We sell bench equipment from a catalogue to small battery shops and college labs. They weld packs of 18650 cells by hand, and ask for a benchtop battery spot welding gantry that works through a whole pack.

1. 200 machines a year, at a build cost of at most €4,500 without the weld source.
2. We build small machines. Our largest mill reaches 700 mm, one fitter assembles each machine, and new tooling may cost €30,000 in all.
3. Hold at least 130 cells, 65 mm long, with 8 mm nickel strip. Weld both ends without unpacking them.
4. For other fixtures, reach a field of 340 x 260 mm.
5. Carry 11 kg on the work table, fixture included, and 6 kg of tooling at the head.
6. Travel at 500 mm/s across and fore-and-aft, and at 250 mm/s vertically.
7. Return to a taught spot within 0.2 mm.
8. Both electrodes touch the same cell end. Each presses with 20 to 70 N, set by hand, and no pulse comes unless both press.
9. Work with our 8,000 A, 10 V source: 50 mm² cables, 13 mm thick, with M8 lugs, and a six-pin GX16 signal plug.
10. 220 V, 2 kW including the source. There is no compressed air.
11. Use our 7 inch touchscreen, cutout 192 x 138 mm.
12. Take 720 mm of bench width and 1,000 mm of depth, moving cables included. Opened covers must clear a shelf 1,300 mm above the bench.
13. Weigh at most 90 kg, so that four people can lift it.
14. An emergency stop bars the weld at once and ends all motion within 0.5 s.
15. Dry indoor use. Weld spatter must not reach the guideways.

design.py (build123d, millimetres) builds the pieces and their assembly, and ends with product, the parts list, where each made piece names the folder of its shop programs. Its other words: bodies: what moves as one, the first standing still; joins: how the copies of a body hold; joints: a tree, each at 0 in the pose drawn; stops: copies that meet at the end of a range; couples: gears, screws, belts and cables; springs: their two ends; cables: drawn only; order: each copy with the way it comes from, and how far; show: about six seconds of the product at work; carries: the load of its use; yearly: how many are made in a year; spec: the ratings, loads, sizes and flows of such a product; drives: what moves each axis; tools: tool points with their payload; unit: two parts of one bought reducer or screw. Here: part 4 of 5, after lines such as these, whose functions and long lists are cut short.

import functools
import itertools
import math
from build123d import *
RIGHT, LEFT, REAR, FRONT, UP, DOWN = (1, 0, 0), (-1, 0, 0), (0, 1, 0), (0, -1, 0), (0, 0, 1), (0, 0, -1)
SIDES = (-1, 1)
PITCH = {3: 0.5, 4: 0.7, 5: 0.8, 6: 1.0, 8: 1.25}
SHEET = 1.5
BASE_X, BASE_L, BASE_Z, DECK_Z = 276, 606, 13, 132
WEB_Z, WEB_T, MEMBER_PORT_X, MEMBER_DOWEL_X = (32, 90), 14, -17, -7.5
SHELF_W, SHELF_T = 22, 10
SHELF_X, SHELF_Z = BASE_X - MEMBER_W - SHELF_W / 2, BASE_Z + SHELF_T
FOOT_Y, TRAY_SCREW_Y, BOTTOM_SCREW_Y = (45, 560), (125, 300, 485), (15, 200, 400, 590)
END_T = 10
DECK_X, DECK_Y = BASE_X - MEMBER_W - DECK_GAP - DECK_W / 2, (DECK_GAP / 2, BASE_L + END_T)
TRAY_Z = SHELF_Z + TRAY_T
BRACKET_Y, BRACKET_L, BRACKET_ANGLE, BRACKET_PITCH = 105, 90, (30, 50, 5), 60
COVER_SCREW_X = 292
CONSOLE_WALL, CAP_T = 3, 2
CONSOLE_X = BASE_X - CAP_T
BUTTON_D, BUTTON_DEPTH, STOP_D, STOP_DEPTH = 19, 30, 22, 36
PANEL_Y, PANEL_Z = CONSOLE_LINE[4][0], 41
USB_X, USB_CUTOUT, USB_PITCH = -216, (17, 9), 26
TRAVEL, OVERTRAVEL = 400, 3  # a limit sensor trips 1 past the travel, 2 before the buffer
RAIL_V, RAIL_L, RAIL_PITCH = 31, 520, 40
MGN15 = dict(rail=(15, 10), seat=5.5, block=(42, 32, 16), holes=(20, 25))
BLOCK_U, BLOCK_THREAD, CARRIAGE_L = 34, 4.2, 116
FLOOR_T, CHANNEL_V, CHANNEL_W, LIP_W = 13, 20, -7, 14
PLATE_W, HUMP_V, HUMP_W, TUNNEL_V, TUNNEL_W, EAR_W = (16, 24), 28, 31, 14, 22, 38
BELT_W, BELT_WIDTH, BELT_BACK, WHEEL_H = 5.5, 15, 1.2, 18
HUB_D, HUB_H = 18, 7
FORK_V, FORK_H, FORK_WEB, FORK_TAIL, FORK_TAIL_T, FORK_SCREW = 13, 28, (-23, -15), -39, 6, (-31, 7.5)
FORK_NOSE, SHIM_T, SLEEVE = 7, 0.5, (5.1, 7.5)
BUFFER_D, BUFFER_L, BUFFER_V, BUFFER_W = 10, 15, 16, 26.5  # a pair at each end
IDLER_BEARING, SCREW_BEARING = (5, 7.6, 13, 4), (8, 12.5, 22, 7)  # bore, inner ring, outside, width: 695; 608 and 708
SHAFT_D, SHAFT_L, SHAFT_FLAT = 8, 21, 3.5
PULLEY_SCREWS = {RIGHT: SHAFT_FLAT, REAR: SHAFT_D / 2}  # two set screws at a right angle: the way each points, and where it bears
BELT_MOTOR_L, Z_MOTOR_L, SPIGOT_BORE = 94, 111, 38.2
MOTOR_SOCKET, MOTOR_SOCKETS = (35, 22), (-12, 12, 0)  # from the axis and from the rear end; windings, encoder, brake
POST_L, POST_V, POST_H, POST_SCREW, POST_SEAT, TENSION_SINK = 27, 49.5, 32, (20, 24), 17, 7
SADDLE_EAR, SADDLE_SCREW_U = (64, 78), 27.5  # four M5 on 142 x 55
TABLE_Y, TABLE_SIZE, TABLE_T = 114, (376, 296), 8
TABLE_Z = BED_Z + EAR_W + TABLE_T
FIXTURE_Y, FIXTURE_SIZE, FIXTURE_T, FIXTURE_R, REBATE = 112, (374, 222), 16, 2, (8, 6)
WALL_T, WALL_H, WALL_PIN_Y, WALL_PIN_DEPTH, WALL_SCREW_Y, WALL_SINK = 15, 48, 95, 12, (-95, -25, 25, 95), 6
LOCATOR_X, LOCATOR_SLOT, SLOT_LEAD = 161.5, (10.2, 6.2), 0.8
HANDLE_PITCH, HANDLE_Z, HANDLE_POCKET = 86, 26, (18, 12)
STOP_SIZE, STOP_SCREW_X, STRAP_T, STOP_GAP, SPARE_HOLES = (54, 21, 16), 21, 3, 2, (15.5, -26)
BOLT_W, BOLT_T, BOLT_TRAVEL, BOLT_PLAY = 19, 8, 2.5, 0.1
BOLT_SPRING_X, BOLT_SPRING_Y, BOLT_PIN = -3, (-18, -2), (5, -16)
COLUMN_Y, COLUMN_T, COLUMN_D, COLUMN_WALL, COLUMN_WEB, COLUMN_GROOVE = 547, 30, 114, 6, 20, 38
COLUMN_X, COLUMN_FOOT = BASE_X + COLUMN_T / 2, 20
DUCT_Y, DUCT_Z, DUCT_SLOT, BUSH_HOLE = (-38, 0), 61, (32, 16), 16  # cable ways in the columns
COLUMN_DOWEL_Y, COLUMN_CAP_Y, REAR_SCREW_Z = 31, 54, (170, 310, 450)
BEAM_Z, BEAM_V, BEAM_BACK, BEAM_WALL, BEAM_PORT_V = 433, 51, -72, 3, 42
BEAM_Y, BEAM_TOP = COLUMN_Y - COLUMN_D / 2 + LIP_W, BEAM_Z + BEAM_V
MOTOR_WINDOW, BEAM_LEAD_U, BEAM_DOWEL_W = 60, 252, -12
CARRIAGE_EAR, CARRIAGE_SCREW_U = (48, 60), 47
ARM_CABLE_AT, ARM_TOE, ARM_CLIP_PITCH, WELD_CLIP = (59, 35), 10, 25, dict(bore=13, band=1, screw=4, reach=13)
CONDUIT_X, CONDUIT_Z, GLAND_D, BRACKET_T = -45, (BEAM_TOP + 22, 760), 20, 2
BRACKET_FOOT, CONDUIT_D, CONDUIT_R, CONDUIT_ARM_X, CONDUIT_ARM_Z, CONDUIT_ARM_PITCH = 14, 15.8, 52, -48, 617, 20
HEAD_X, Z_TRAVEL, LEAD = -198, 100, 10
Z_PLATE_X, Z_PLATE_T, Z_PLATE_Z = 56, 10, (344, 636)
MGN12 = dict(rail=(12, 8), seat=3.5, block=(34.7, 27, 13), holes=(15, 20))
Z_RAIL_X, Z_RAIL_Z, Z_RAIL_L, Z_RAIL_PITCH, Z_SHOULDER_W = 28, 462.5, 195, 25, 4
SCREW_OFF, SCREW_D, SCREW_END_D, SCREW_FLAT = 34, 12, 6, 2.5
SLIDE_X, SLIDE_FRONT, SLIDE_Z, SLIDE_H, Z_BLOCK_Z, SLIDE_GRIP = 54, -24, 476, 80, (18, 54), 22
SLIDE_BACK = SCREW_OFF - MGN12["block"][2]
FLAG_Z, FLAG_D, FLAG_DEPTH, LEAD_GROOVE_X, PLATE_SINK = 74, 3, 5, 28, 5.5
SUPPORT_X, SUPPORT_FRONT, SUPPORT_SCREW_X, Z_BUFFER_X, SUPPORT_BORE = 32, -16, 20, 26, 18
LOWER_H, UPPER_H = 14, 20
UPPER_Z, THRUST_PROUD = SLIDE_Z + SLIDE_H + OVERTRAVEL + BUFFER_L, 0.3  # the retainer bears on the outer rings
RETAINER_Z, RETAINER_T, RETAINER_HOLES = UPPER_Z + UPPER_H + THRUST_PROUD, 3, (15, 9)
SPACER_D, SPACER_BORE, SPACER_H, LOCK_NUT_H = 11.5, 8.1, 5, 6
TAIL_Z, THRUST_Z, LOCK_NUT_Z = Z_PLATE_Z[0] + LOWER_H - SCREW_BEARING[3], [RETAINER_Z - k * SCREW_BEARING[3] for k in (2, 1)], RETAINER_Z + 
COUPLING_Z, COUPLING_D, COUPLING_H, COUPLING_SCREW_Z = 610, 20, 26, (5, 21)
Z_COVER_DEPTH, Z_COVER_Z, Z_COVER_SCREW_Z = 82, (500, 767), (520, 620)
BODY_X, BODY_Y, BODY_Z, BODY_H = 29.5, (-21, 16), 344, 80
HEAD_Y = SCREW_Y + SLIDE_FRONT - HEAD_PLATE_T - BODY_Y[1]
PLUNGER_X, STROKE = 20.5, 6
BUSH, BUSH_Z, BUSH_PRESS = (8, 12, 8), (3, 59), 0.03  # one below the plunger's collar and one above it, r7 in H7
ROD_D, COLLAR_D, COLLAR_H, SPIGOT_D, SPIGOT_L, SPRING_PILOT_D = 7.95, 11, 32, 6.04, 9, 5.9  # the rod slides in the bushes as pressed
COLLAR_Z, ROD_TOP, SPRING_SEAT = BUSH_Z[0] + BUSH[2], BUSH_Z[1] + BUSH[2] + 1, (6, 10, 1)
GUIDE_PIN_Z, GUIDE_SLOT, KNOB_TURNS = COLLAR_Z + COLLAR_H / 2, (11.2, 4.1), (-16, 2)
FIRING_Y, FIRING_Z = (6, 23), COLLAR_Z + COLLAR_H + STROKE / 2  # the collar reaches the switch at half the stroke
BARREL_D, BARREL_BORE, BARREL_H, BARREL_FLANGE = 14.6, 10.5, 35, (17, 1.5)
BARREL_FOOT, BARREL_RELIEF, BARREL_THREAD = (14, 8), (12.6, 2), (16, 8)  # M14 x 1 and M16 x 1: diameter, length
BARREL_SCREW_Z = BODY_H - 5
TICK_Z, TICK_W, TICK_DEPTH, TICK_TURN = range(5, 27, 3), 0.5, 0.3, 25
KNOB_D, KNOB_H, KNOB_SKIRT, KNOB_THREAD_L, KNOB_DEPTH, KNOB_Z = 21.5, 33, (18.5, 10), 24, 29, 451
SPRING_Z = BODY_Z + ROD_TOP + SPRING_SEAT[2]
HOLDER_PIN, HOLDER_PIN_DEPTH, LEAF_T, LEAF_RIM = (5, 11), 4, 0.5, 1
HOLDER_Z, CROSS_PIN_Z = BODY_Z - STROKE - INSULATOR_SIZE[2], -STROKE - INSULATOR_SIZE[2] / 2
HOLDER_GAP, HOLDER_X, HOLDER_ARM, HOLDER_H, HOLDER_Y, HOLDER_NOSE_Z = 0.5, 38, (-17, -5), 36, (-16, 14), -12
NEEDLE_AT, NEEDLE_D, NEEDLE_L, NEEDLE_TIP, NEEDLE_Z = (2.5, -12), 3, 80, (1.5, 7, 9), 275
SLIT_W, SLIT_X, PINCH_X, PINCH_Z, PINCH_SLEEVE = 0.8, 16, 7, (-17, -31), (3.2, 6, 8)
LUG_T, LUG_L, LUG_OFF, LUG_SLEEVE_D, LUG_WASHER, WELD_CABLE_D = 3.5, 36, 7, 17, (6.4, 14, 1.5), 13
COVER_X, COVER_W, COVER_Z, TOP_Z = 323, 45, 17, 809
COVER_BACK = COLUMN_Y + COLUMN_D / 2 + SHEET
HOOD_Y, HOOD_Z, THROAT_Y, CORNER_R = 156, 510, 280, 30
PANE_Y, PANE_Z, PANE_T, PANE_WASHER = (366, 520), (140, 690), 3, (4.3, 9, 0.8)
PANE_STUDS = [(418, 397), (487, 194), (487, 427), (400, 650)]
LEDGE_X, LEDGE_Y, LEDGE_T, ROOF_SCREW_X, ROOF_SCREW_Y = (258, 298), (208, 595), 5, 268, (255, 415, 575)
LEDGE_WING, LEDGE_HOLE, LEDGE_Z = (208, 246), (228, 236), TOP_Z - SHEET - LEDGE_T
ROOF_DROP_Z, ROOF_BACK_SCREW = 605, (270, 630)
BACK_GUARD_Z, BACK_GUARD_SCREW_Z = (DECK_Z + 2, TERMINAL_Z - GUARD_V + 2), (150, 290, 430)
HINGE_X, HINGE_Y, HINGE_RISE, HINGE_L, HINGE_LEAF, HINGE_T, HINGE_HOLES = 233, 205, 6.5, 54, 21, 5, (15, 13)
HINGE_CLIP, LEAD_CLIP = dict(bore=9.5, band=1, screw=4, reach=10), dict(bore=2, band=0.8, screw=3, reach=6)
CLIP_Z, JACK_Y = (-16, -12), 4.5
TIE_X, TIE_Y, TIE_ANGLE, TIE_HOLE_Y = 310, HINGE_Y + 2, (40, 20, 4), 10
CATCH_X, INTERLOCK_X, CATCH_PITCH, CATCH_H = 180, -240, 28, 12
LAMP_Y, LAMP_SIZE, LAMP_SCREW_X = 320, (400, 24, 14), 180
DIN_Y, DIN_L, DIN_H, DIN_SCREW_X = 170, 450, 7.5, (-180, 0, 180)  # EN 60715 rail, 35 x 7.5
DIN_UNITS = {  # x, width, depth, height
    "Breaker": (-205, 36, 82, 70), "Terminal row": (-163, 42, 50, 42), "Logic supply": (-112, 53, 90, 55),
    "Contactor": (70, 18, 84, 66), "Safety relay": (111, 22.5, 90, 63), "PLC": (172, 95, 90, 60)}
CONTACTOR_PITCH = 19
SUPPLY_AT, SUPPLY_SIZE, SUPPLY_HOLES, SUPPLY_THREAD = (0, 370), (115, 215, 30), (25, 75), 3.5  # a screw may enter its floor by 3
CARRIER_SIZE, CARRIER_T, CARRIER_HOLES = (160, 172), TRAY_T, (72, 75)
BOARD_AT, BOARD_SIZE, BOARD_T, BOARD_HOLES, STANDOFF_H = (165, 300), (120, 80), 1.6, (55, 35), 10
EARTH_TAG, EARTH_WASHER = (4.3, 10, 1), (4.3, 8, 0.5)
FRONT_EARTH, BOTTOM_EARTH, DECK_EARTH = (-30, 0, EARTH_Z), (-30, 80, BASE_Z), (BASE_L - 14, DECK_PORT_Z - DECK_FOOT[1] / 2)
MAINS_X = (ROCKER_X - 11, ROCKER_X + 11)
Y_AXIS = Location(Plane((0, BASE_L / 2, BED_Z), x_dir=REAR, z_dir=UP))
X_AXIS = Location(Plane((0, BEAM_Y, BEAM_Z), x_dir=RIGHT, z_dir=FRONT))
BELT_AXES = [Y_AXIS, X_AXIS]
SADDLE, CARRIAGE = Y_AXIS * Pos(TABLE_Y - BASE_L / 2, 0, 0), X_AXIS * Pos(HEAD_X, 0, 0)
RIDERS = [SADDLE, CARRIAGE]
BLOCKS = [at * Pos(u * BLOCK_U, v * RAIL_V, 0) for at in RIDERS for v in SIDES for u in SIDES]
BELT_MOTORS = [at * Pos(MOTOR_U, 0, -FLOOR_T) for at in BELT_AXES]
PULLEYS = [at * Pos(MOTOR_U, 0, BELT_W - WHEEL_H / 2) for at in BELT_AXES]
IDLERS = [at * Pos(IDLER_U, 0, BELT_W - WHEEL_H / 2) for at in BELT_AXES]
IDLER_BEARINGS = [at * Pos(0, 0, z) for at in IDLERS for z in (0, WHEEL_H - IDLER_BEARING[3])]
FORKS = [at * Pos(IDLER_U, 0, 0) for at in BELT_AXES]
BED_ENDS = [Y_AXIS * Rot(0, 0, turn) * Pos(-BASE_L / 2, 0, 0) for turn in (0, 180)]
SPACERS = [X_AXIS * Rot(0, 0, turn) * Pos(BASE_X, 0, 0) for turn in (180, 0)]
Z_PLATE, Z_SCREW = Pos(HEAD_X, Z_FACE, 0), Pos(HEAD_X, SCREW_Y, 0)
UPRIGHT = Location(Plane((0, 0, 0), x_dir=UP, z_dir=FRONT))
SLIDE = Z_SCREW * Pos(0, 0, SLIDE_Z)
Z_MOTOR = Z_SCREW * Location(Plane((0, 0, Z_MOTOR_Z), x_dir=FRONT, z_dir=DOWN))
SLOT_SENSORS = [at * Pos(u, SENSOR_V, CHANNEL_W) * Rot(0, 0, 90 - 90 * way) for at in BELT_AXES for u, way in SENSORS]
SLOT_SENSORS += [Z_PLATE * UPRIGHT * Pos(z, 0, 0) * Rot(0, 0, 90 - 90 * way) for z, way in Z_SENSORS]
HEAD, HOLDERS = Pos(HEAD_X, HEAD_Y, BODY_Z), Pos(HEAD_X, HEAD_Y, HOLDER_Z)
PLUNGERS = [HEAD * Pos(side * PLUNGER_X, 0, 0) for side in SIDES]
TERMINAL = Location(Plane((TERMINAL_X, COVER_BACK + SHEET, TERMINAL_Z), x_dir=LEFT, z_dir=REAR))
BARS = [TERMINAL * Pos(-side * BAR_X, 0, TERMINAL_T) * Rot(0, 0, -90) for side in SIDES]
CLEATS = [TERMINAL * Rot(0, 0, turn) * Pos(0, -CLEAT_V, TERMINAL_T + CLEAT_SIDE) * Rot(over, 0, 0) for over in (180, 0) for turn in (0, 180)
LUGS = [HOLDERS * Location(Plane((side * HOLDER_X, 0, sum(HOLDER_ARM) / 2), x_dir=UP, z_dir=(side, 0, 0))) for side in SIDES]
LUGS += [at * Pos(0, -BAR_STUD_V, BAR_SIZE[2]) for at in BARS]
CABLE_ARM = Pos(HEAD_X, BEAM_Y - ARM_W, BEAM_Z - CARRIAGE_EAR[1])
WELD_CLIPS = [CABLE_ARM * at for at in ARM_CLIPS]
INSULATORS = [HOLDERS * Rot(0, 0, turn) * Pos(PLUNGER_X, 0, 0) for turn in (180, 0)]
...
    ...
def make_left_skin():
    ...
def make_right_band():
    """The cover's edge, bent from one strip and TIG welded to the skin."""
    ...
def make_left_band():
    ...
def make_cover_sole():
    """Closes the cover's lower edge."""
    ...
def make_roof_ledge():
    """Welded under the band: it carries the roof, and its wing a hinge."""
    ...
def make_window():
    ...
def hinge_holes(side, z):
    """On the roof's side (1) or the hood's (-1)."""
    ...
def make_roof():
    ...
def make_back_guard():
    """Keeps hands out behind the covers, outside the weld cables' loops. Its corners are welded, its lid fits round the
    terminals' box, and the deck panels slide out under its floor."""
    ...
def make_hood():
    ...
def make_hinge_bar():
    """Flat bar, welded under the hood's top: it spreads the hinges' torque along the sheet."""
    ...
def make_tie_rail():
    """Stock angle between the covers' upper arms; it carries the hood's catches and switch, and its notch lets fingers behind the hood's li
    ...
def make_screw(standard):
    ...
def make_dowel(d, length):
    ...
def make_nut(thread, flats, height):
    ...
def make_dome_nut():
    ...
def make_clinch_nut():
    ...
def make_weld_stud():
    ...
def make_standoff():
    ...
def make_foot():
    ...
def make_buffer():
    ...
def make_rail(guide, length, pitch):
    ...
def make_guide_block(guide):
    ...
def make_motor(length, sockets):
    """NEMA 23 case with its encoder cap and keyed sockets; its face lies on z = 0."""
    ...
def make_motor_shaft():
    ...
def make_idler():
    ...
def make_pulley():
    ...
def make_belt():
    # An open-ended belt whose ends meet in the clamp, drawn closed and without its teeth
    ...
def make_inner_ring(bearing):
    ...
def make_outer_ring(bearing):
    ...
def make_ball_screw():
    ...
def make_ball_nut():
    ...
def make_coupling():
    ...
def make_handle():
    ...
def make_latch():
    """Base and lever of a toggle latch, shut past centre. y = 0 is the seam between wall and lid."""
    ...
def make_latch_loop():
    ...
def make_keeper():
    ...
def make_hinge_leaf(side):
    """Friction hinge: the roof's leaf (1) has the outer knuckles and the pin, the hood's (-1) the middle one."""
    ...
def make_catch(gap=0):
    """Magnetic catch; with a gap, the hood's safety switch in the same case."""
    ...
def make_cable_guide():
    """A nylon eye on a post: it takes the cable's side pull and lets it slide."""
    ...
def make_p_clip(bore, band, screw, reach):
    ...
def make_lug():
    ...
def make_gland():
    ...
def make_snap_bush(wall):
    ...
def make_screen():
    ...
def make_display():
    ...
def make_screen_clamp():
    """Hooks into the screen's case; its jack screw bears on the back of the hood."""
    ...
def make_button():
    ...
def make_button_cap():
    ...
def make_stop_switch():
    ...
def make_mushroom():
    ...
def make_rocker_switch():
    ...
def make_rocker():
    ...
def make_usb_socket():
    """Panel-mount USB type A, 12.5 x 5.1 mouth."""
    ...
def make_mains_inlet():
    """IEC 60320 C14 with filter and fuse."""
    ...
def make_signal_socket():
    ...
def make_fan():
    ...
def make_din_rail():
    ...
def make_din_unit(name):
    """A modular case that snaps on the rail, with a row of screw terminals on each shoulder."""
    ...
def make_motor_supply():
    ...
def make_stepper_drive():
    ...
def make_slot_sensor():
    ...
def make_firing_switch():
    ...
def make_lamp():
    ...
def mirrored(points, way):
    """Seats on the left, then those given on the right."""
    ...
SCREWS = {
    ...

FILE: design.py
    "Barrel screw": ("ISO4026 M3x3", [HEAD * at for at in mirrored([(PLUNGER_X + BARREL_FOOT[0] / 2 + 3, 0, BARREL_SCREW_Z)], RIGHT)]),
    "Arm screw": ("ISO7380 M4x6", seats(grid(both(COVER_SCREW_X), both(BRACKET_PITCH / 2, BRACKET_Y), DECK_Z), UP)),
    "Rear screw": ("ISO7380 M4x8", seats(grid(both(COLUMN_X), COVER_BACK, REAR_SCREW_Z), REAR)),
    "Back guard screw": ("ISO7380 M4x10", seats(grid(both(COLUMN_X), COVER_BACK + SHEET, BACK_GUARD_SCREW_Z), REAR)),
    "Tie screw": ("ISO7380 M4x6", seats(grid(both(COVER_SCREW_X), TIE_Y + TIE_HOLE_Y, HOOD_Z), DOWN)),
    "Catch screw": ("ISO4762 M3x16", seats(grid(both(CATCH_PITCH / 2), 0, CATCH_H), UP, CATCHES)),
    "Roof screw": ("ISO7380 M4x6", seats(grid(both(ROOF_SCREW_X), ROOF_SCREW_Y, TOP_Z), UP) + seats(grid(both(ROOF_BACK_SCREW[0]), COVER_BACK + SHEET, ROOF_BACK_SCREW[1]), REAR)),
    "Lamp screw": ("ISO7380 M4x8", seats(grid(both(LAMP_SCREW_X), LAMP_Y, TOP_Z), UP)),
    "Jack screw": ("ISO4762 M4x20", seats([(0, JACK_Y, -SHEET - 20)], DOWN, SCREEN_CLIPS)),
    "Hinge clip screw": ("ISO7380 M4x6", seats([(0, 0, 2 * HINGE_CLIP["band"])], UP, HINGE_CLIPS)),
    "Lead clip screw": ("ISO7380 M3x6", seats([(0, 0, 2 * LEAD_CLIP["band"])], UP, LEAD_CLIPS)),
    "Hinge screw": ("ISO10642 M4x12", seats(hinge_holes(1, TOP_Z + HINGE_T) + hinge_holes(-1, TOP_Z + HINGE_T), UP)),
}


def placed(part, places):
    return [place * part for place in places]


def screws(name):
    standard, places = SCREWS[name]
    return placed(make_screw(standard), places)


# A pinned joint has one dowel, which sets its place, and one diamond pin, which only keeps it from turning.
# Their places come in pairs, on the joint's face, and point out of the piece that they are pressed into
FRAME_PINS = seats(frame_dowels(0), REAR) + seats(frame_dowels(BASE_L), FRONT)
RIDER_PINS = [seat for at, ear in zip(RIDERS, (SADDLE_EAR, CARRIAGE_EAR)) for seat in seats(grid(0, both(sum(ear) / 2), EAR_W), UP, [at])]
BEAM_PINS = mirrored(grid(BASE_X, BEAM_Y - BEAM_DOWEL_W, both(BEAM_PORT_V, BEAM_Z)), RIGHT)
COLUMN_PINS = mirrored(grid(BASE_X, COLUMN_Y + COLUMN_DOWEL_Y, WEB_Z), RIGHT)
HOLDER_PINS = seats(grid(HOLDER_PIN[0], both(HOLDER_PIN[1]), 0), UP, INSULATORS)


def dowels(d, length, pressed, pairs):
    return placed(make_dowel(d, length), [at * Pos(0, 0, -pressed) for at in pairs[::2]])


def diamond_seats(pairs):
    """Each pin is turned so that its lands stand square to the line from its dowel."""
    return [Location(Plane(at.position, x_dir=at.position - dowel.position, z_dir=Plane(at).z_dir)) for dowel, at in zip(pairs[::2], pairs[1::2])]


def on_din_rail(name, along=0):
    return Pos(DIN_UNITS[name][0] + along, DIN_Y, TRAY_Z + DIN_H) * make_din_unit(name)


if __name__ == "__main__":
    assembly = Compound(children=[
        Pos(-BASE_X, 0, 0) * make_left_member(),  # Left member-1
        Pos(BASE_X, 0, 0) * make_right_member(),  # Right member-1
        Location() * make_front_plate(),  # Front plate-1
        Pos(0, BASE_L, 0) * make_rear_plate(),  # Rear plate-1
        *dowels(5, 2 * END_T, END_T, FRAME_PINS),  # Frame dowel
        *placed(make_deck_panel(), DECKS),  # Deck panel
        *placed(make_deck_end(), [at * Pos(0, DECK_Y[1], 0) for at in DECKS]),  # Deck end
        *placed(make_snap_bush(END_T), seats(grid(MAINS_X, 0, PANEL_Z), FRONT)),  # Mains grommet
        Pos(0, 0, BASE_Z - SHEET) * make_bottom_panel(),  # Bottom panel-1
        *placed(make_foot(), seats(grid(both(SHELF_X), FOOT_Y, 0), UP)),  # Foot
        *placed(make_cover_bracket(), [Pos(side * BASE_X, BRACKET_Y, DECK_Z - SHEET) * Rot(180, 0, -90 * side) for side in SIDES]),  # Cover bracket
        Location() * make_console(),  # Console-1
        *placed(make_console_cap(), [Pos(x, 0, 0) for x in both(CONSOLE_X + CAP_T / 2)]),  # Console cap
        *placed(make_button(), BUTTONS[:2]),  # Button
        *placed(make_button_cap(), BUTTONS[:2]),  # Button cap
        BUTTONS[2] * make_button(),  # Start button-1
        BUTTONS[2] * make_button_cap(),  # Start cap-1
        *placed(make_nut(BUTTON_D, 22, 3), seats([(0, 0, -CONSOLE_WALL)], DOWN, BUTTONS)),  # Button nut
        STOP_BUTTON * make_stop_switch(),  # Stop switch-1
        STOP_BUTTON * make_mushroom(),  # Mushroom-1
        STOP_BUTTON * Pos(0, 0, -CONSOLE_WALL - 4) * make_nut(STOP_D, 26, 4),  # Stop nut-1
        ROCKER * make_rocker_switch(),  # Rocker switch-1
        ROCKER * make_rocker(),  # Rocker-1
        USB * make_usb_socket(),  # USB socket-1
        INLET * make_mains_inlet(),  # Mains inlet-1
        SIGNAL * make_signal_socket(),  # Signal socket-1
        FAN * make_fan(),  # Fan-1

        Pos(0, 0, SHELF_Z) * make_tray(),  # Tray-1

        Pos(0, DIN_Y, TRAY_Z) * make_din_rail(),  # DIN rail-1
        on_din_rail("Breaker"),  # Breaker-1
        on_din_rail("Terminal row"),  # Terminal row-1
        on_din_rail("Logic supply"),  # Logic supply-1
        on_din_rail("PLC"),  # PLC-1
        on_din_rail("Safety relay"),  # Safety relay-1
        on_din_rail("Contactor"),  # Contactor-1
        on_din_rail("Contactor", CONTACTOR_PITCH),  # Contactor-2
        CARRIER * make_supply_carrier(),  # Supply carrier-1
        CARRIER * Pos(0, 0, CARRIER_T) * make_motor_supply(),  # Motor supply-1
        *placed(make_stepper_drive(), DRIVE_PLACES),  # Stepper drive
        *placed(make_standoff(), seats(grid(*map(both, BOARD_HOLES, BOARD_AT), TRAY_Z), UP)),  # Standoff
        BOARD * make_interface_board(),  # Interface board-1
        *placed(ring(*EARTH_TAG), EARTHS.values()),  # Earth terminal
        *placed(ring(*EARTH_WASHER), seats([(0, 0, EARTH_TAG[2])], UP, EARTHS.values())),  # Toothed washer

        Y_AXIS * make_rail_bed(),  # Rail bed-1
        *placed(make_strip_post(), BED_ENDS),  # Strip post
        Y_AXIS * make_y_strip(),  # Y strip-1
        *placed(make_strip_end(), BED_ENDS),  # Strip end
        *placed(make_rail(MGN15, RAIL_L, RAIL_PITCH), [at * Pos(0, v, 0) for at in BELT_AXES for v in both(RAIL_V)]),  # Rail
        *placed(make_guide_block(MGN15), BLOCKS),  # Guide block
        *placed(make_motor(BELT_MOTOR_L, MOTOR_SOCKETS[:2]), BELT_MOTORS),  # Belt motor
        *placed(make_motor_shaft(), BELT_MOTORS),  # Belt motor shaft
        *placed(make_pulley(), PULLEYS),  # Pulley
        *placed(make_belt(), BELT_AXES),  # Belt
        *placed(make_belt_clamp(), RIDERS),  # Belt clamp
        *placed(make_idler_fork(), FORKS),  # Idler fork
        *placed(make_idler(), IDLERS),  # Idler
        *placed(make_inner_ring(IDLER_BEARING), IDLER_BEARINGS),  # Idler inner ring
        *placed(make_outer_ring(IDLER_BEARING), IDLER_BEARINGS),  # Idler outer ring
        *placed(make_idler_sleeve(), seats([(0, 0, IDLER_BEARING[3])], UP, IDLERS)),  # Idler sleeve
        *placed(ring(*SLEEVE, SHIM_T), seats(grid(0, 0, (-SHIM_T, WHEEL_H)), UP, IDLERS)),  # Idler shim
        *placed(make_dowel(IDLER_BEARING[0], FORK_H), seats([(0, 0, CHANNEL_W)], UP, FORKS)),  # Idler pin
        *placed(make_slot_sensor(), SLOT_SENSORS),  # Slot sensor
        *placed(make_buffer(), seats(grid(POST_L, both(BUFFER_V), BUFFER_W), RIGHT, BED_ENDS) + seats(grid(0, both(BUFFER_V), BUFFER_W), LEFT, SPACERS)),  # Buffer
        Z_SCREW * Pos(Z_BUFFER_X, 0, Z_PLATE_Z[0] + LOWER_H) * make_buffer(),  # Buffer-9
        Z_SCREW * Pos(Z_BUFFER_X, 0, UPPER_Z) * Rot(180, 0, 0) * make_buffer(),  # Buffer-10
        SADDLE * make_saddle(),  # Saddle-1
        CARRIAGE * make_carriage(),  # Carriage-1
        *dowels(5, 16, 8, RIDER_PINS),  # Dowel
        *dowels(5, 16, 10, BEAM_PINS),  # Dowel
        *placed(make_diamond_pin(), diamond_seats(RIDER_PINS + BEAM_PINS + COLUMN_PINS + FRAME_PINS)),  # Diamond pin

        Pos(0, TABLE_Y, TABLE_Z) * make_table(),  # Table-1
        *placed(make_locating_pin(), seats(grid(both(LOCATOR_X), 0, 0), UP, [FIXTURE])),  # Locating pin
        STOP * make_stop_block(),  # Stop block-1
        STOP * Pos(0, 0, STOP_SIZE[2]) * make_stop_strap(),  # Stop strap-1
        STOP * Pos(0, 0, STOP_SIZE[2] + BOLT_PLAY / 2) * make_stop_bolt(),  # Stop bolt-1
        STOP * Pos(BOLT_SPRING_X, BOLT_SPRING_Y[0], STOP_SIZE[2]) * Rot(-90, 0, 0) * make_bolt_spring(),  # Bolt spring-1
        STOP * Pos(*BOLT_PIN, STOP_SIZE[2] - 7) * make_dowel(3, 10),  # Bolt pin-1
        FIXTURE * make_fixture_floor(),  # Fixture floor-1
        *placed(make_fixture_wall(), WALLS),  # Fixture wall
        FIXTURE * Pos(0, 0, 2 * FIXTURE_T + WALL_H) * Rot(180, 0, 0) * make_fixture_lid(),  # Fixture lid-1
        *placed(make_lid_pin(), seats(grid(0, both(WALL_PIN_Y), WALL_H), UP, WALLS)),  # Lid pin
        *placed(make_handle(), [at * Pos(WALL_T / 2, 0, HANDLE_Z) for at in WALLS]),  # Handle
        *placed(make_latch(), LATCHES),  # Latch
        *placed(make_latch_loop(), LATCHES),  # Latch loop
        *placed(make_keeper(), LATCHES),  # Keeper

        Pos(-COLUMN_X, COLUMN_Y, 0) * make_left_column(),  # Left column-1
        Pos(COLUMN_X, COLUMN_Y, 0) * make_right_column(),  # Right column-1
        *dowels(5, 40, 10, COLUMN_PINS),  # Column dowel
        *placed(make_column_cap(), COLUMN_TOPS),  # Column cap
        *placed(make_snap_bush(CAP_T), seats(grid(0, DUCT_Y, 0), UP, COLUMN_TOPS)),  # Grommet
        X_AXIS * make_beam(),  # Beam-1
        Pos(BEAM_LEAD_U, COLUMN_Y, BEAM_TOP - BEAM_WALL) * make_snap_bush(BEAM_WALL),  # Beam grommet-1
        X_AXIS * make_x_strip(),  # X strip-1
        *placed(make_strip_spacer(), SPACERS),  # Strip spacer
        TERMINAL * make_terminal_plate(),  # Terminal plate-1
        *placed(make_cable_cleat(), CLEATS),  # Cable cleat
        TERMINAL * make_terminal_guard(),  # Terminal guard-1
        *placed(make_terminal_bar(), BARS),  # Terminal bar
        *placed(make_lug(), LUGS),  # Lug
        *placed(ring(*LUG_WASHER), seats([(0, 0, LUG_T)], UP, LUGS)),  # Lug washer
        Pos(CONDUIT_X, COLUMN_Y, BEAM_TOP) * make_conduit_bracket(),  # Conduit bracket-1
        Z_PLATE * Pos(CONDUIT_ARM_X, Z_PLATE_T, CONDUIT_ARM_Z) * make_conduit_arm(),  # Conduit arm-1
        *placed(make_gland(), GLANDS),  # Gland
        *placed(make_nut(GLAND_D, 24, 4), seats([(0, 0, -BRACKET_T)], DOWN, GLANDS)),  # Gland nut
        CABLE_ARM * make_cable_arm(),  # Cable arm-1
        *placed(make_p_clip(**WELD_CLIP), WELD_CLIPS),  # Weld clip
        *placed(make_cable_guide(), GUIDES),  # Cable guide

        Z_PLATE * make_z_plate(),  # Z plate-1
        *placed(make_rail(MGN12, Z_RAIL_L, Z_RAIL_PITCH), [Z_PLATE * Pos(x, 0, Z_RAIL_Z) * UPRIGHT for x in both(Z_RAIL_X)]),  # Z rail
        *placed(make_guide_block(MGN12), [Z_PLATE * Pos(x, 0, SLIDE_Z + z) * UPRIGHT for x, z in grid(both(Z_RAIL_X), Z_BLOCK_Z)]),  # Z block
        Z_SCREW * Pos(0, 0, Z_PLATE_Z[0]) * make_lower_support(),  # Lower support-1
        Z_SCREW * Pos(0, 0, UPPER_Z) * make_upper_support(),  # Upper support-1
        Z_SCREW * Pos(0, 0, TAIL_Z) * make_inner_ring(SCREW_BEARING),  # Tail inner ring-1
        Z_SCREW * Pos(0, 0, TAIL_Z) * make_outer_ring(SCREW_BEARING),  # Tail outer ring-1
        *placed(make_inner_ring(SCREW_BEARING), seats(grid(0, 0, THRUST_Z), UP, [Z_SCREW])),  # Thrust inner ring
        *placed(make_outer_ring(SCREW_BEARING), seats(grid(0, 0, THRUST_Z), UP, [Z_SCREW])),  # Thrust outer ring
        Z_SCREW * Pos(0, 0, RETAINER_Z) * make_bearing_retainer(),  # Bearing retainer-1
        Z_SCREW * Pos(0, 0, RETAINER_Z) * make_bearing_spacer(),  # Bearing spacer-1
        Z_SCREW * Pos(0, 0, LOCK_NUT_Z) * make_nut(8, 13, LOCK_NUT_H),  # Lock nut-1
        Z_SCREW * make_ball_screw(),  # Ball screw-1
        SLIDE * Pos(0, 0, SLIDE_H) * make_ball_nut(),  # Ball nut-1
        Z_SCREW * Pos(0, 0, COUPLING_Z) * make_coupling(),  # Coupling-1
        Z_SCREW * Pos(0, 0, Z_PLATE_Z[1]) * make_motor_plate(),  # Motor plate-1
        Z_MOTOR * make_motor(Z_MOTOR_L, MOTOR_SOCKETS),  # Z motor-1
        Z_MOTOR * make_motor_shaft(),  # Z motor shaft-1
        SLIDE * make_z_slide(),  # Z slide-1
        SLIDE * Pos(0, SLIDE_BACK - FLAG_DEPTH, FLAG_Z) * Rot(-90, 0, 0) * make_dowel(FLAG_D, 12),  # Flag pin-1
        Z_PLATE * Pos(0, Z_PLATE_T, Z_COVER_Z[0]) * make_z_cover(),  # Z cover-1

        HEAD * Pos(0, BODY_Y[1], 0) * make_head_plate(),  # Head plate-1
        HEAD * make_head_body(),  # Head body-1
        HEAD * make_head_cover(),  # Head cover-1
        *placed(ring(BUSH[0], BUSH[1] + BUSH_PRESS, BUSH[2]), seats(grid(0, 0, BUSH_Z), UP, PLUNGERS)),  # Bush
        *placed(make_plunger(), PLUNGERS),  # Plunger
        *placed(ring(*SPRING_SEAT), seats([(0, 0, ROD_TOP)], UP, PLUNGERS)),  # Spring seat
        *placed(make_dowel(4, 20), seats([(0, COLLAR_D / 2 - 0.4, GUIDE_PIN_Z)], FRONT, PLUNGERS)),  # Guide pin
        *placed(make_dowel(2, 16), seats([(-8, 0, CROSS_PIN_Z)], RIGHT, PLUNGERS)),  # Cross pin
        *placed(make_firing_switch(), seats([(0, 0, FIRING_Z)], REAR, PLUNGERS)),  # Firing switch
        *placed(make_p_clip(**LEAD_CLIP), LEAD_CLIPS),  # Lead clip
        *placed(make_weld_spring(), [at * Pos(0, 0, SPRING_Z - BODY_Z) for at in PLUNGERS]),  # Weld spring
        *placed(make_spring_barrel(), [at * Pos(0, 0, BODY_H) * Rot(0, 0, TICK_TURN) for at in PLUNGERS]),  # Spring barrel
        *placed(make_force_knob(), [at * Pos(0, 0, KNOB_Z - BODY_Z) for at in PLUNGERS]),  # Force knob
        *placed(make_insulator(), INSULATORS),  # Insulator
        *dowels(3, 10, HOLDER_PIN_DEPTH, HOLDER_PINS),  # Holder pin
        *placed(make_holder_diamond_pin(), diamond_seats(HOLDER_PINS)),  # Holder diamond pin
        HOLDERS * make_left_holder(),  # Left holder-1
        HOLDERS * make_right_holder(),  # Right holder-1
        HOLDERS * Pos(-HOLDER_GAP, 0, 0) * make_insulating_leaf(),  # Insulating leaf-1
        *placed(ring(*PINCH_SLEEVE), seats(grid(both(PINCH_X), HOLDER_Y[0], PINCH_Z), FRONT, [HOLDERS])),  # Pinch sleeve
        *placed(make_needle(), [Pos(x, HEAD_Y + NEEDLE_AT[1], NEEDLE_Z) for x in both(NEEDLE_AT[0], HEAD_X)]),  # Needle

        Pos(-COVER_X, 0, 0) * make_left_skin(),  # Left skin-1
        Pos(COVER_X, 0, 0) * make_right_skin(),  # Right skin-1
        Pos(-COVER_X, 0, 0) * make_left_band(),  # Left band-1
        Pos(COVER_X, 0, 0) * make_right_band(),  # Right band-1
        *placed(make_cover_sole(), [Pos(side * COVER_X, 0, COVER_Z + SHEET / 2) * Rot(0, 90 - 90 * side, 0) for side in SIDES]),  # Cover sole
        *placed(make_roof_ledge(), [Pos(0, 0, TOP_Z - SHEET - LEDGE_T / 2) * Rot(0, 90 - 90 * side, 0) for side in SIDES]),  # Roof ledge
        *placed(make_window(), [Pos(x, 0, 0) for x in both(COVER_X - SHEET - PANE_T / 2)]),  # Window
        *placed(make_weld_stud(), mirrored([(COVER_X - SHEET, y, z) for y, z in PANE_STUDS], LEFT)),  # Weld stud
        *placed(ring(*PANE_WASHER), mirrored([(COVER_X - SHEET - PANE_T, y, z) for y, z in PANE_STUDS], LEFT)),  # Pane washer
        *placed(make_dome_nut(), mirrored([(COVER_X - SHEET - PANE_T - PANE_WASHER[2], y, z) for y, z in PANE_STUDS], LEFT)),  # Dome nut
        Location() * make_roof(),  # Roof-1
        Location() * make_back_guard(),  # Back guard-1
        Location() * make_hood(),  # Hood-1
        Pos(0, 0, LEDGE_Z) * make_hinge_bar(),  # Hinge bar-1
        *placed(make_p_clip(**HINGE_CLIP), HINGE_CLIPS),  # Hinge clip
        *placed(make_clinch_nut(), seats(grid(both(ROOF_BACK_SCREW[0]), COVER_BACK - SHEET, ROOF_BACK_SCREW[1]), FRONT)),  # Clinch nut
        Pos(*BOTTOM_EARTH[:2], BASE_Z - SHEET) * Rot(180, 0, 0) * make_clinch_nut(),  # Clinch nut-3
        *placed(make_hinge_leaf(1), HINGES),  # Roof leaf
        *placed(make_hinge_leaf(-1), HINGES),  # Hood leaf
        TIE * make_tie_rail(),  # Tie rail-1
        *placed(make_catch(), CATCHES[:2]),  # Catch
        CATCHES[2] * make_catch(gap=1),  # Hood switch-1
        Pos(0, LAMP_Y, TOP_Z - SHEET) * make_lamp(),  # Lamp-1
        SCREEN * make_screen(),  # Screen-1
        SCREEN * make_display(),  # Display-1
        *placed(make_screen_clamp(), SCREEN_CLIPS),  # Screen clamp

        *screws("Frame screw"),  # Frame screw
        *screws("Bed screw"),  # Bed screw
        *screws("Deck screw"),  # Deck screw
        *screws("Deck end screw"),  # Deck end screw
        *screws("Bottom screw"),  # Bottom screw
        *screws("Tray screw"),  # Tray screw
        *screws("Bracket screw"),  # Bracket screw
        *screws("Port screw"),  # Port screw
        *screws("Console screw"),  # Console screw
        *screws("USB screw"),  # USB screw
        *screws("Socket screw"),  # Socket screw
        *screws("Fan screw"),  # Fan screw
        *screws("DIN screw"),  # DIN screw
        *screws("Earth screw"),  # Earth screw
        *screws("Supply screw"),  # Supply screw
        *screws("Carrier screw"),  # Carrier screw
        *screws("Drive screw"),  # Drive screw
        *screws("Board screw"),  # Board screw
        *screws("Rail screw"),  # Rail screw
        *screws("Block screw"),  # Block screw
        *screws("Clamp screw"),  # Clamp screw
        *screws("Motor screw"),  # Motor screw
        *screws("Pulley screw"),  # Pulley screw
        *screws("Fork screw"),  # Fork screw
        *screws("Y tension screw"),  # Y tension screw
        *screws("X tension screw"),  # X tension screw
        *screws("Sensor screw"),  # Sensor screw
        *screws("Post screw"),  # Post screw
        *screws("Strip end screw"),  # Strip end screw
        *screws("Table screw"),  # Table screw
        *screws("Strap screw"),  # Strap screw
        *screws("Wall screw"),  # Wall screw
        *screws("Handle screw"),  # Handle screw
        *screws("Latch screw"),  # Latch screw
        *screws("Keeper screw"),  # Keeper screw
        *screws("Column bolt"),  # Column bolt
        *screws("Beam bolt"),  # Beam bolt
        *screws("Column cap screw"),  # Column cap screw
        *screws("X strip screw"),  # X strip screw
        *screws("Terminal screw"),  # Terminal screw
        *screws("Cleat screw"),  # Cleat screw
        *screws("Guard screw"),  # Guard screw
        *screws("Bar screw"),  # Bar screw
        *screws("Lug screw"),  # Lug screw
        *screws("Conduit screw"),  # Conduit screw
        *screws("Conduit arm screw"),  # Conduit arm screw
        *screws("Cable arm screw"),  # Cable arm screw
        *screws("Weld clip screw"),  # Weld clip screw
        *screws("Z plate screw"),  # Z plate screw
        *screws("Z rail screw"),  # Z rail screw
        *screws("Support screw"),  # Support screw
        *screws("Retainer screw"),  # Retainer screw
        *screws("Motor plate screw"),  # Motor plate screw
        *screws("Coupling screw"),  # Coupling screw
        *screws("Ball nut screw"),  # Ball nut screw
        *screws("Slide screw"),  # Slide screw
        *screws("Z cover screw"),  # Z cover screw
        *screws("Head plate screw"),  # Head plate screw
        *screws("Body screw"),  # Body screw
        *screws("Guide screw"),  # Guide screw
        *screws("Head cover screw"),  # Head cover screw
        *screws("Holder screw"),  # Holder screw
        *screws("Pinch screw"),  # Pinch screw
        *screws("Barrel screw"),  # Barrel screw
        *screws("Arm screw"),  # Arm screw
        *screws("Rear screw"),  # Rear screw
        *screws("Back guard screw"),  # Back guard screw
        *screws("Tie screw"),  # Tie screw
        *screws("Catch screw"),  # Catch screw
        *screws("Roof screw"),  # Roof screw
        *screws("Lamp screw"),  # Lamp screw
        *screws("Jack screw"),  # Jack screw
        *screws("Hinge clip screw"),  # Hinge clip screw
        *screws("Lead clip screw"),  # Lead clip screw
        *screws("Hinge screw"),  # Hinge screw
    ])


# ---------------------------------------------------------------- the product

def copies(name, *numbers):
    return [f"{name}-{n}" for n in numbers]


def first(*names):
    return [f"{name}-1" for name in names]


def batch(name, size, which=0):
    """The first, second, ... batch of so many copies."""
    return copies(name, *range(which * size + 1, (which + 1) * size + 1))


def every(*names):
    return [copy for name in names for copy in batch(name, len(SCREWS[name][1]))]


def earth_stud(name):
    return [f"{piece}-{list(EARTHS).index(name) + 1}" for piece in ("Earth terminal", "Toothed washer", "Earth screw")]


def point(place, *local):
    return [round(v, 3) for v in (place * Pos(*local or (0, 0, 0))).position]


def heading(place, local=UP):
    return [round(b - a, 4) for a, b in zip(place.position, (place * Pos(local)).position)]


def made(material, finish, *names, **more):
    return {name: {"folder": name.lower().replace(" ", "_"), "material": material, "finish": finish, **more} for name in names}


def bought(what, finish, grams=None, **more):
    return {"bought": what, "finish": finish, **({"grams": grams} if grams else {}), **more}


def threads(points, way, d, length, male=False, pitch=None):
    return [{"male": male, "d": d, "pitch": pitch or PITCH[d], "from": list(at), "to": [a + length * w for a, w in zip(at, way)]} for at in points]


WHITE, BLACK, ORANGE = "#f2f2ef paint", "#19191a paint", "#d97416 plastic"
BLACK_SCREWS = ("Console screw", "X strip screw", "Head plate screw", "Frame screw", "Column bolt", "Beam bolt", "Rail screw", "Z rail screw")
MGN15_SET, MGN12_SET = "linear guide MGN15, 520 rail with two C blocks", "linear guide MGN12, 195 rail with two C blocks"
BELT_STEPPER = "closed-loop stepper motor NEMA 23, 48 V 4 A, 2 N m, 1000-line encoder"
Z_STEPPER = "closed-loop stepper motor NEMA 23, 48 V 3 A, 1.2 N m, 1000-line encoder, 24 V power-off brake"
BALL_SCREW, THRUST_BEARING = "ball screw 1210 with flange nut and machined ends", "angular contact ball bearing 708, 8 x 22 x 7"
HINGE, TOGGLE, PANEL = "adjustable torque hinge 54 x 42, 3 N m", "stainless toggle latch with wire loop", "7 inch touchscreen HMI 24 V 8 W"
PUSH, START = "19 mm metal push button 24 V", "19 mm metal push button 24 V with green ring lamp"
MUSHROOM, MAINS_SWITCH = "22 mm emergency stop switch, two NC contacts", "two-pole rocker switch KCD4 250 V 16 A"

PIECES = {
    **made("aluminium 6063-T6", "aluminium", "Left member", "Right member", "Deck panel", "Console", "Cover bracket", "Rail bed", "Y strip",
           "Left column", "Right column", "Beam", "X strip", "Tie rail"),
    **made("aluminium 6061-T6", "aluminium", "Front plate", "Rear plate", "Strip post", "Saddle", "Carriage", "Belt clamp", "Idler fork",
           "Table", "Stop block", "Stop strap", "Strip spacer", "Z plate", "Lower support", "Upper support", "Motor plate", "Z slide", "Head plate"),
    **made("aluminium 6061-T6", "aluminium", "Head body", threads=threads(grid(both(PLUNGER_X), 0, BODY_H), DOWN, BARREL_FOOT[0], BARREL_FOOT[1] + 2, pitch=1)),
    **made("aluminium 5052-H32", "aluminium", "Strip end", "Deck end", "Column cap", "Conduit bracket", "Conduit arm", "Cable arm", "Z cover", "Tray", "Supply carrier", "Back guard"),
    **made("aluminium 5052-H32", "#7d8585 paint", "Console cap"),
    **made("galvanised steel DX51D", "zinc steel", "Bottom panel"),
    **made("steel DC01", WHITE, "Left skin", "Right skin", "Left band", "Right band", "Cover sole", "Roof"),
    **made("mild steel S235", WHITE, "Roof ledge"),
    **made("mild steel S235", BLACK, "Hinge bar"),
    **made("steel DC01", BLACK, "Hood"),
    **made("stainless steel 304", "stainless steel", "Head cover", "Bearing retainer"),
    **made("stainless steel 303", "stainless steel", "Plunger", "Bearing spacer", "Idler sleeve", "Locating pin", "Lid pin"),
    **made("spring steel", "steel", "Weld spring", "Bolt spring"),
    **made("brass C360", "brass", "Stop bolt"),
    **made("brass C360", "brass", "Spring barrel", threads=threads([(0, 0, -BARREL_FOOT[1])], UP, BARREL_FOOT[0], BARREL_FOOT[1] - BARREL_RELIEF[1], True, 1)
           + threads([(0, 0, BARREL_H)], DOWN, *BARREL_THREAD, True, 1)),
    **made("brass C360", "brass", "Force knob", threads=threads([(0, 0, 0)], UP, BARREL_THREAD[0], KNOB_THREAD_L, pitch=1)),
    **made("copper", "copper", "Left holder", "Right holder", "Terminal bar"),
    **made("copper", "copper", "Needle"),  # alumina-strengthened copper C15760
    **made("phenolic laminate", ORANGE, "Fixture floor", "Fixture lid", "Fixture wall", "Terminal plate", "Cable cleat"),
    **made("phenolic laminate", "#27443a plastic", "Insulator", "Insulating leaf"),
    **made("PC V0", "clear", "Terminal guard"),
    **made("acrylic", "#0060e6 clear", "Window"),
    **made("FR4", "green plastic", "Interface board"),
    **made("stainless steel 303", "stainless steel", "Diamond pin", "Holder diamond pin"),

    "Rail": bought(MGN15_SET, "steel", 550),
    "Guide block": bought(MGN15_SET, "steel", 59, threads=threads(block_holes(MGN15, MGN15["block"][2]), DOWN, 3, BLOCK_THREAD)),
    "Z rail": bought(MGN12_SET, "steel", 127),
    "Z block": bought(MGN12_SET, "steel", 34, threads=threads(block_holes(MGN12, MGN12["block"][2]), DOWN, 3, BLOCK_THREAD)),
    "Belt motor": bought(BELT_STEPPER, "black paint", 1185), "Belt motor shaft": bought(BELT_STEPPER, "steel", 15),
    "Z motor": bought(Z_STEPPER, "black paint", 1235), "Z motor shaft": bought(Z_STEPPER, "steel", 15),

    "Pulley": bought("timing pulley HTD 3M, 24 teeth, for a 15 mm belt", "aluminium", 19,
                     threads=[t for x, y, z in PULLEY_SCREWS for t in threads([(x * SHAFT_D / 2, y * SHAFT_D / 2, -HUB_H / 2)], (x, y, z), 4, (HUB_D - SHAFT_D) / 2)]),
    "Idler": bought("timing idler pulley HTD 3M, 24 teeth, bored for two 695 bearings", "aluminium", 13),
    "Belt": bought("open-ended timing belt HTD 3M, 15 wide, 343 teeth", "black rubber", 38, material="rubber"),
    "Ball screw": bought(BALL_SCREW, "steel", 205, threads=threads([(0, 0, LOCK_NUT_Z - 2)], UP, 8, LOCK_NUT_H + 4, True, 1)),
    "Ball nut": bought(BALL_SCREW, "steel", 150),
    "Lock nut": bought("self-locking bearing nut M8x1", "blackened steel", 5, threads=threads([(0, 0, 0)], UP, 8, LOCK_NUT_H, pitch=1)),
    "Coupling": bought("flexible shaft coupling 20 x 26, bores 6 and 8", "aluminium", 18,
                       threads=[t for d, z in zip((SCREW_END_D, SHAFT_D), COUPLING_SCREW_Z) for t in threads([(0, -d / 2, z)], FRONT, 4, (COUPLING_D - d) / 2)]),
    "Idler inner ring": {"bought": "BEARING 695"}, "Idler outer ring": {"bought": "BEARING 695"},
    "Tail inner ring": {"bought": "BEARING 608"}, "Tail outer ring": {"bought": "BEARING 608"},
    "Thrust inner ring": bought(THRUST_BEARING, "steel", 4), "Thrust outer ring": bought(THRUST_BEARING, "steel", 8),
    "Idler shim": bought("shim washer 5 x 7.5 x 0.5", "steel", material="steel"),
    "Bush": bought("sintered bronze bush 8 x 12 x 8", "bronze", 3.5, material="sintered bronze"),
    "Spring seat": bought("shim washer 6 x 10 x 1", "steel", material="steel"),
    "Pinch sleeve": bought("spacer sleeve 3.2 x 6 x 8", "stainless steel", material="stainless steel 303"),
    "Buffer": bought("polyurethane buffer 10 x 15 with M4 stud", "black rubber", 3, threads=threads([(0, 0, 0)], DOWN, 4, 6, True)),
    "Foot": bought("rubber machine foot 27 with M8 stud", "black rubber", 20, threads=threads([(0, 0, BASE_Z - SHEET)], UP, 8, SHELF_T + SHEET - 1, True)),
    "Handle": bought("nylon bridge handle 100 with M5 inserts", "black plastic", 35, threads=threads(grid(0, both(HANDLE_PITCH / 2), 0), RIGHT, 5, 12)),
    "Latch": bought(TOGGLE, "chrome", 7), "Latch loop": bought(TOGGLE, "chrome", 1), "Keeper": bought("stainless keeper for a toggle latch", "chrome", 1.5),
    "Roof leaf": bought(HINGE, "#38383a paint", 35), "Hood leaf": bought(HINGE, "#38383a paint", 35),
    "Catch": bought("magnetic catch 15 N", "white plastic", 15),
    "Cable guide": bought("nylon cable eye 18 with M3 insert", "black plastic", 2, threads=threads([(0, 0, 0)], UP, 3, 6.5)),
    "Lug": bought("tinned copper cable lug 50 mm2 M6, sleeved", "black rubber", 22, material="copper"),
    "Lug washer": bought("conical washer DIN 6796 M6", "zinc steel", material="spring steel"),  # drawn flat, as tightened
    "Gland": bought("conduit gland M20 for 15.8 mm corrugated conduit", "black plastic", 10, threads=threads([(0, 0, 0)], DOWN, GLAND_D, 10, True, 1.5)),
    "Gland nut": bought("gland lock nut M20", "black plastic", 2, threads=threads([(0, 0, 0)], UP, GLAND_D, 4, pitch=1.5)),
    "Grommet": bought("nylon snap grommet for a 16 hole in a 2 panel", "black plastic", 1, material="PA6"),
    "Beam grommet": bought("nylon snap grommet for a 16 hole in a 3 panel", "black plastic", 1, material="PA6"),
    "Mains grommet": bought("nylon snap grommet for a 16 hole in a 10 panel", "black plastic", 1.5, material="PA6"),
    "Weld clip": bought("cushioned steel cable P-clip 13", "zinc steel", 5, material="steel"),
    "Hinge clip": bought("nylon cable P-clip 9.5", "black plastic", 1, material="PA6"),
    "Lead clip": bought("nylon cable P-clip 2", "black plastic", 0.2, material="PA6"),

    "Screen": bought(PANEL, "#242424 plastic", 480), "Display": bought(PANEL, "#bfe3ea plastic", 40),
    "Screen clamp": bought("panel clip M4 for the touchscreen", "zinc steel", 2.5, threads=threads([(0, JACK_Y, CLIP_Z[0])], UP, 4, CLIP_Z[1] - CLIP_Z[0])),
    "Button": bought(PUSH, "stainless steel", 18, threads=threads([(0, 0, 0)], DOWN, BUTTON_D, 16, True, 1)), "Button cap": bought(PUSH, "stainless steel", 3),
    "Start button": bought(START, "#62e0b0 plastic", 18, threads=threads([(0, 0, 0)], DOWN, BUTTON_D, 16, True, 1)), "Start cap": bought(START, "stainless steel", 3),
    "Button nut": bought("panel nut M19x1", "steel", 3, threads=threads([(0, 0, 0)], UP, BUTTON_D, 3, pitch=1)),
    "Stop switch": bought(MUSHROOM, "#e8b01c plastic", 30, threads=threads([(0, 0, 0)], DOWN, STOP_D, 14, True, 1)), "Mushroom": bought(MUSHROOM, "#cc1c2c plastic", 8),
    "Stop nut": bought("panel nut M22x1", "black plastic", 2, threads=threads([(0, 0, 0)], UP, STOP_D, 4, pitch=1)),
    "Rocker switch": bought(MAINS_SWITCH, "black plastic", 12), "Rocker": bought(MAINS_SWITCH, "#f02814 plastic", 2),
    "USB socket": bought("panel USB-A socket", "black plastic", 10, threads=threads(grid(both(USB_PITCH / 2), 0, -CONSOLE_WALL), DOWN, 3, 7)),
    "Mains inlet": bought("IEC C14 mains inlet 250 V 10 A with filter and fuse", "black plastic", 60),
    "Signal socket": bought("GX16 six-pin flange socket", "chrome", 15),
    "Fan": bought("fan 60 x 25, 24 V 2 W", "black plastic", 55),
    "DIN rail": bought("DIN rail 35 x 7.5, 450 long", "zinc steel", 160),
    "Breaker": bought("two-pole circuit breaker C6 230 V", "white plastic", 210),
    "Terminal row": bought("DIN terminal blocks L, N, PE, 24 A", "grey plastic", 70),
    "Logic supply": bought("DIN power supply 230 V to 24 V 2.5 A", "dark grey plastic", 190),
    "PLC": bought("slim PLC 24 V, 20 inputs, 12 transistor outputs, three pulse axes", "light grey plastic", 410),
    "Safety relay": bought("two-channel safety relay 24 V with monitored reset, instant and 0.3 s off-delayed contacts", "#e8c21c plastic", 180),
    "Contactor": bought("modular contactor 230 V 20 A with mirror contact, coil 24 V", "white plastic", 130),
    "Motor supply": bought("enclosed power supply 230 V to 48 V 7.3 A", "aluminium", 760, threads=threads(grid(*map(both, SUPPLY_HOLES), 0), UP, 4, SUPPLY_THREAD)),
    "Stepper drive": bought("closed-loop stepper driver 48 V 7 A peak, with alarm and in-position outputs", "black paint", 280),
    "Standoff": bought("hexagon spacer M3 x 10, male and female", "brass", 2, threads=threads([(0, 0, 0)], DOWN, 3, 6, True) + threads([(0, 0, STANDOFF_H)], DOWN, 3, 7)),
    "Earth terminal": bought("earth ring terminal M4", "brass", 0.4),
    "Toothed washer": bought("toothed lock washer DIN 6798 M4", "zinc steel", material="spring steel"),
    "Slot sensor": bought("slot photoelectric sensor 24 V, 6 mm gap", "black plastic", 4),
    "Firing switch": bought("inductive proximity sensor M5 24 V with lock nut", "stainless steel", 4, threads=threads([(0, 0, FIRING_Y[0])], UP, 5, BODY_Y[1] - FIRING_Y[0], True, 0.5)),
    "Hood switch": bought("inductive safety door sensor 24 V", "#e8c21c plastic", 20),
    "Lamp": bought("LED light bar 24 V 6 W", "white plastic", 130, threads=threads(grid(both(LAMP_SCREW_X), 0, 0), DOWN, 4, 8)),

    "Cross pin": bought("grooved pin ISO 8742 2x16", "steel", material="steel"),  # drawn without its grooves
    "Weld stud": bought("weld stud ISO 13918 M4x8", "steel", material="mild steel S235", threads=threads([(0, 0, 2)], UP, 4, 6, True)),
    **{name: {"bought": standard} for name, standard in {
        "Dome nut": "DIN1587 M4", "Clinch nut": "CLINCH M4", "Dowel": "ISO2338 5x16", "Column dowel": "ISO2338 5x40", "Idler pin": "ISO2338 5x28",
        "Frame dowel": "ISO2338 5x20", "Holder pin": "ISO2338 3x10", "Bolt pin": "ISO2338 3x10", "Flag pin": "ISO2338 3x12", "Guide pin": "ISO2338 4x20", "Pane washer": "NYLON M4"}.items()},
    **{name: bought(standard, "blackened steel" if name in BLACK_SCREWS else "stainless steel") for name, (standard, _) in SCREWS.items()},
}

HANDS = list(enumerate(("left", "right")))
BELT_NAMES = list(enumerate("YX"))
LOOPS = [f"latch {k + 1}" for k in range(len(LATCHES))]
CAPS = {"reset": "Button cap-1", "pause": "Button cap-2", "start": "Start cap-1"}


def pin_pair(k):
    """In the saddle, the carriage, the beam's left and right end, the left and right member."""
    return [(batch("Dowel", 4) + batch("Column dowel", 2))[k], f"Diamond pin-{k + 1}"]


def frame_pins(k):
    """In the front or the rear plate."""
    return batch("Frame dowel", 3, k) + batch("Diamond pin", 3, 2 + k)


def holder_pins(k):
    return [f"Holder pin-{k + 1}", f"Holder diamond pin-{k + 1}"]


def riding(k):
    return batch("Guide block", 4, k) + batch("Block screw", 16, k) + batch("Belt clamp", 1, k) + batch("Clamp screw", 2, k) + pin_pair(k)


BODIES = {
    "frame": ["Left member-1"],
    "table": riding(0) + first("Saddle", "Table", "Stop block", "Stop strap", "Bolt spring", "Bolt pin") + batch("Locating pin", 2) + every("Table screw", "Strap screw"),
    "bolt": ["Stop bolt-1"],
    "fixture": ["Fixture floor-1"] + batch("Fixture wall", 2) + batch("Handle", 2) + batch("Lid pin", 4) + batch("Latch", 4) + every("Wall screw", "Handle screw", "Latch screw"),
    "lid": ["Fixture lid-1"] + batch("Keeper", 4) + every("Keeper screw"),
    **{name: [f"Latch loop-{k + 1}"] for k, name in enumerate(LOOPS)},
    "carriage": riding(1) + first("Carriage", "Z plate", "Lower support", "Upper support", "Tail outer ring", "Bearing retainer", "Motor plate", "Z motor", "Z cover", "Conduit arm", "Cable arm")
    + batch("Z rail", 2) + batch("Thrust outer ring", 2) + copies("Buffer", 9, 10) + copies("Slot sensor", 7, 8) + batch("Sensor screw", 4, 3) + batch("Motor screw", 4, 2)
    + ["Gland-2", "Gland nut-2"] + batch("Weld clip", 4) + batch("Lead clip", 2) + batch("Lead clip screw", 2)
    + every("Z plate screw", "Z rail screw", "Support screw", "Retainer screw", "Motor plate screw", "Z cover screw", "Conduit arm screw", "Cable arm screw", "Weld clip screw"),
    "Z rotor": first("Ball screw", "Z motor shaft", "Coupling", "Lock nut", "Bearing spacer", "Tail inner ring") + batch("Thrust inner ring", 2) + every("Coupling screw"),
    "head": first("Z slide", "Ball nut", "Flag pin", "Head plate", "Head body", "Head cover") + batch("Z block", 4) + batch("Bush", 4) + batch("Spring barrel", 2)
    + batch("Weld spring", 2) + batch("Firing switch", 2) + batch("Cable guide", 2) + batch("Lead clip", 2, 1) + batch("Lead clip screw", 2, 1)
    + every("Ball nut screw", "Slide screw", "Head plate screw", "Body screw", "Guide screw", "Head cover screw", "Barrel screw"),
    "hood": first("Hood", "Hinge bar", "Screen", "Display") + batch("Hood leaf", 2) + batch("Screen clamp", 4) + batch("Hinge screw", 4, 1) + every("Jack screw")
    + ["Hinge clip-2", "Hinge clip screw-2"] + earth_stud("hood"),
    **{f"{axis} rotor": [f"{name}-{k + 1}" for name in ("Belt motor shaft", "Pulley")] + batch("Pulley screw", 2, k) for k, axis in BELT_NAMES},
    **{f"{axis} idler": batch("Idler", 1, k) + batch("Idler outer ring", 2, k) for k, axis in BELT_NAMES},
    **{f"{hand} plunger": [f"{name}-{k + 1}" for name in ("Plunger", "Spring seat", "Guide pin", "Cross pin", "Insulator", "Needle", "Lug", "Lug washer", "Lug screw")]
       + first(f"{hand.title()} holder") + holder_pins(k) + [copy for name in ("Holder screw", "Pinch screw", "Pinch sleeve") for copy in batch(name, 2, k)]
       + (["Insulating leaf-1"] if hand == "left" else []) for k, hand in HANDS},
    **{f"{hand} knob": batch("Force knob", 1, k) for k, hand in HANDS},
    **{name: [cap] for name, cap in CAPS.items()},
    "mushroom": ["Mushroom-1"], "rocker": ["Rocker-1"],
}


def joint(name, kind, on, at, axis, span=None, moves=None, **more):
    return {"name": name, "type": kind, "on": on, "moves": moves or name, "at": at, "axis": axis, **({"range": span} if span else {}), **more}


X_RANGE, Y_RANGE = (both(TRAVEL / 2 + OVERTRAVEL, middle) for middle in (-HEAD_X, BASE_L / 2 - TABLE_Y))
Z_RANGE = (-Z_TRAVEL - OVERTRAVEL, OVERTRAVEL)
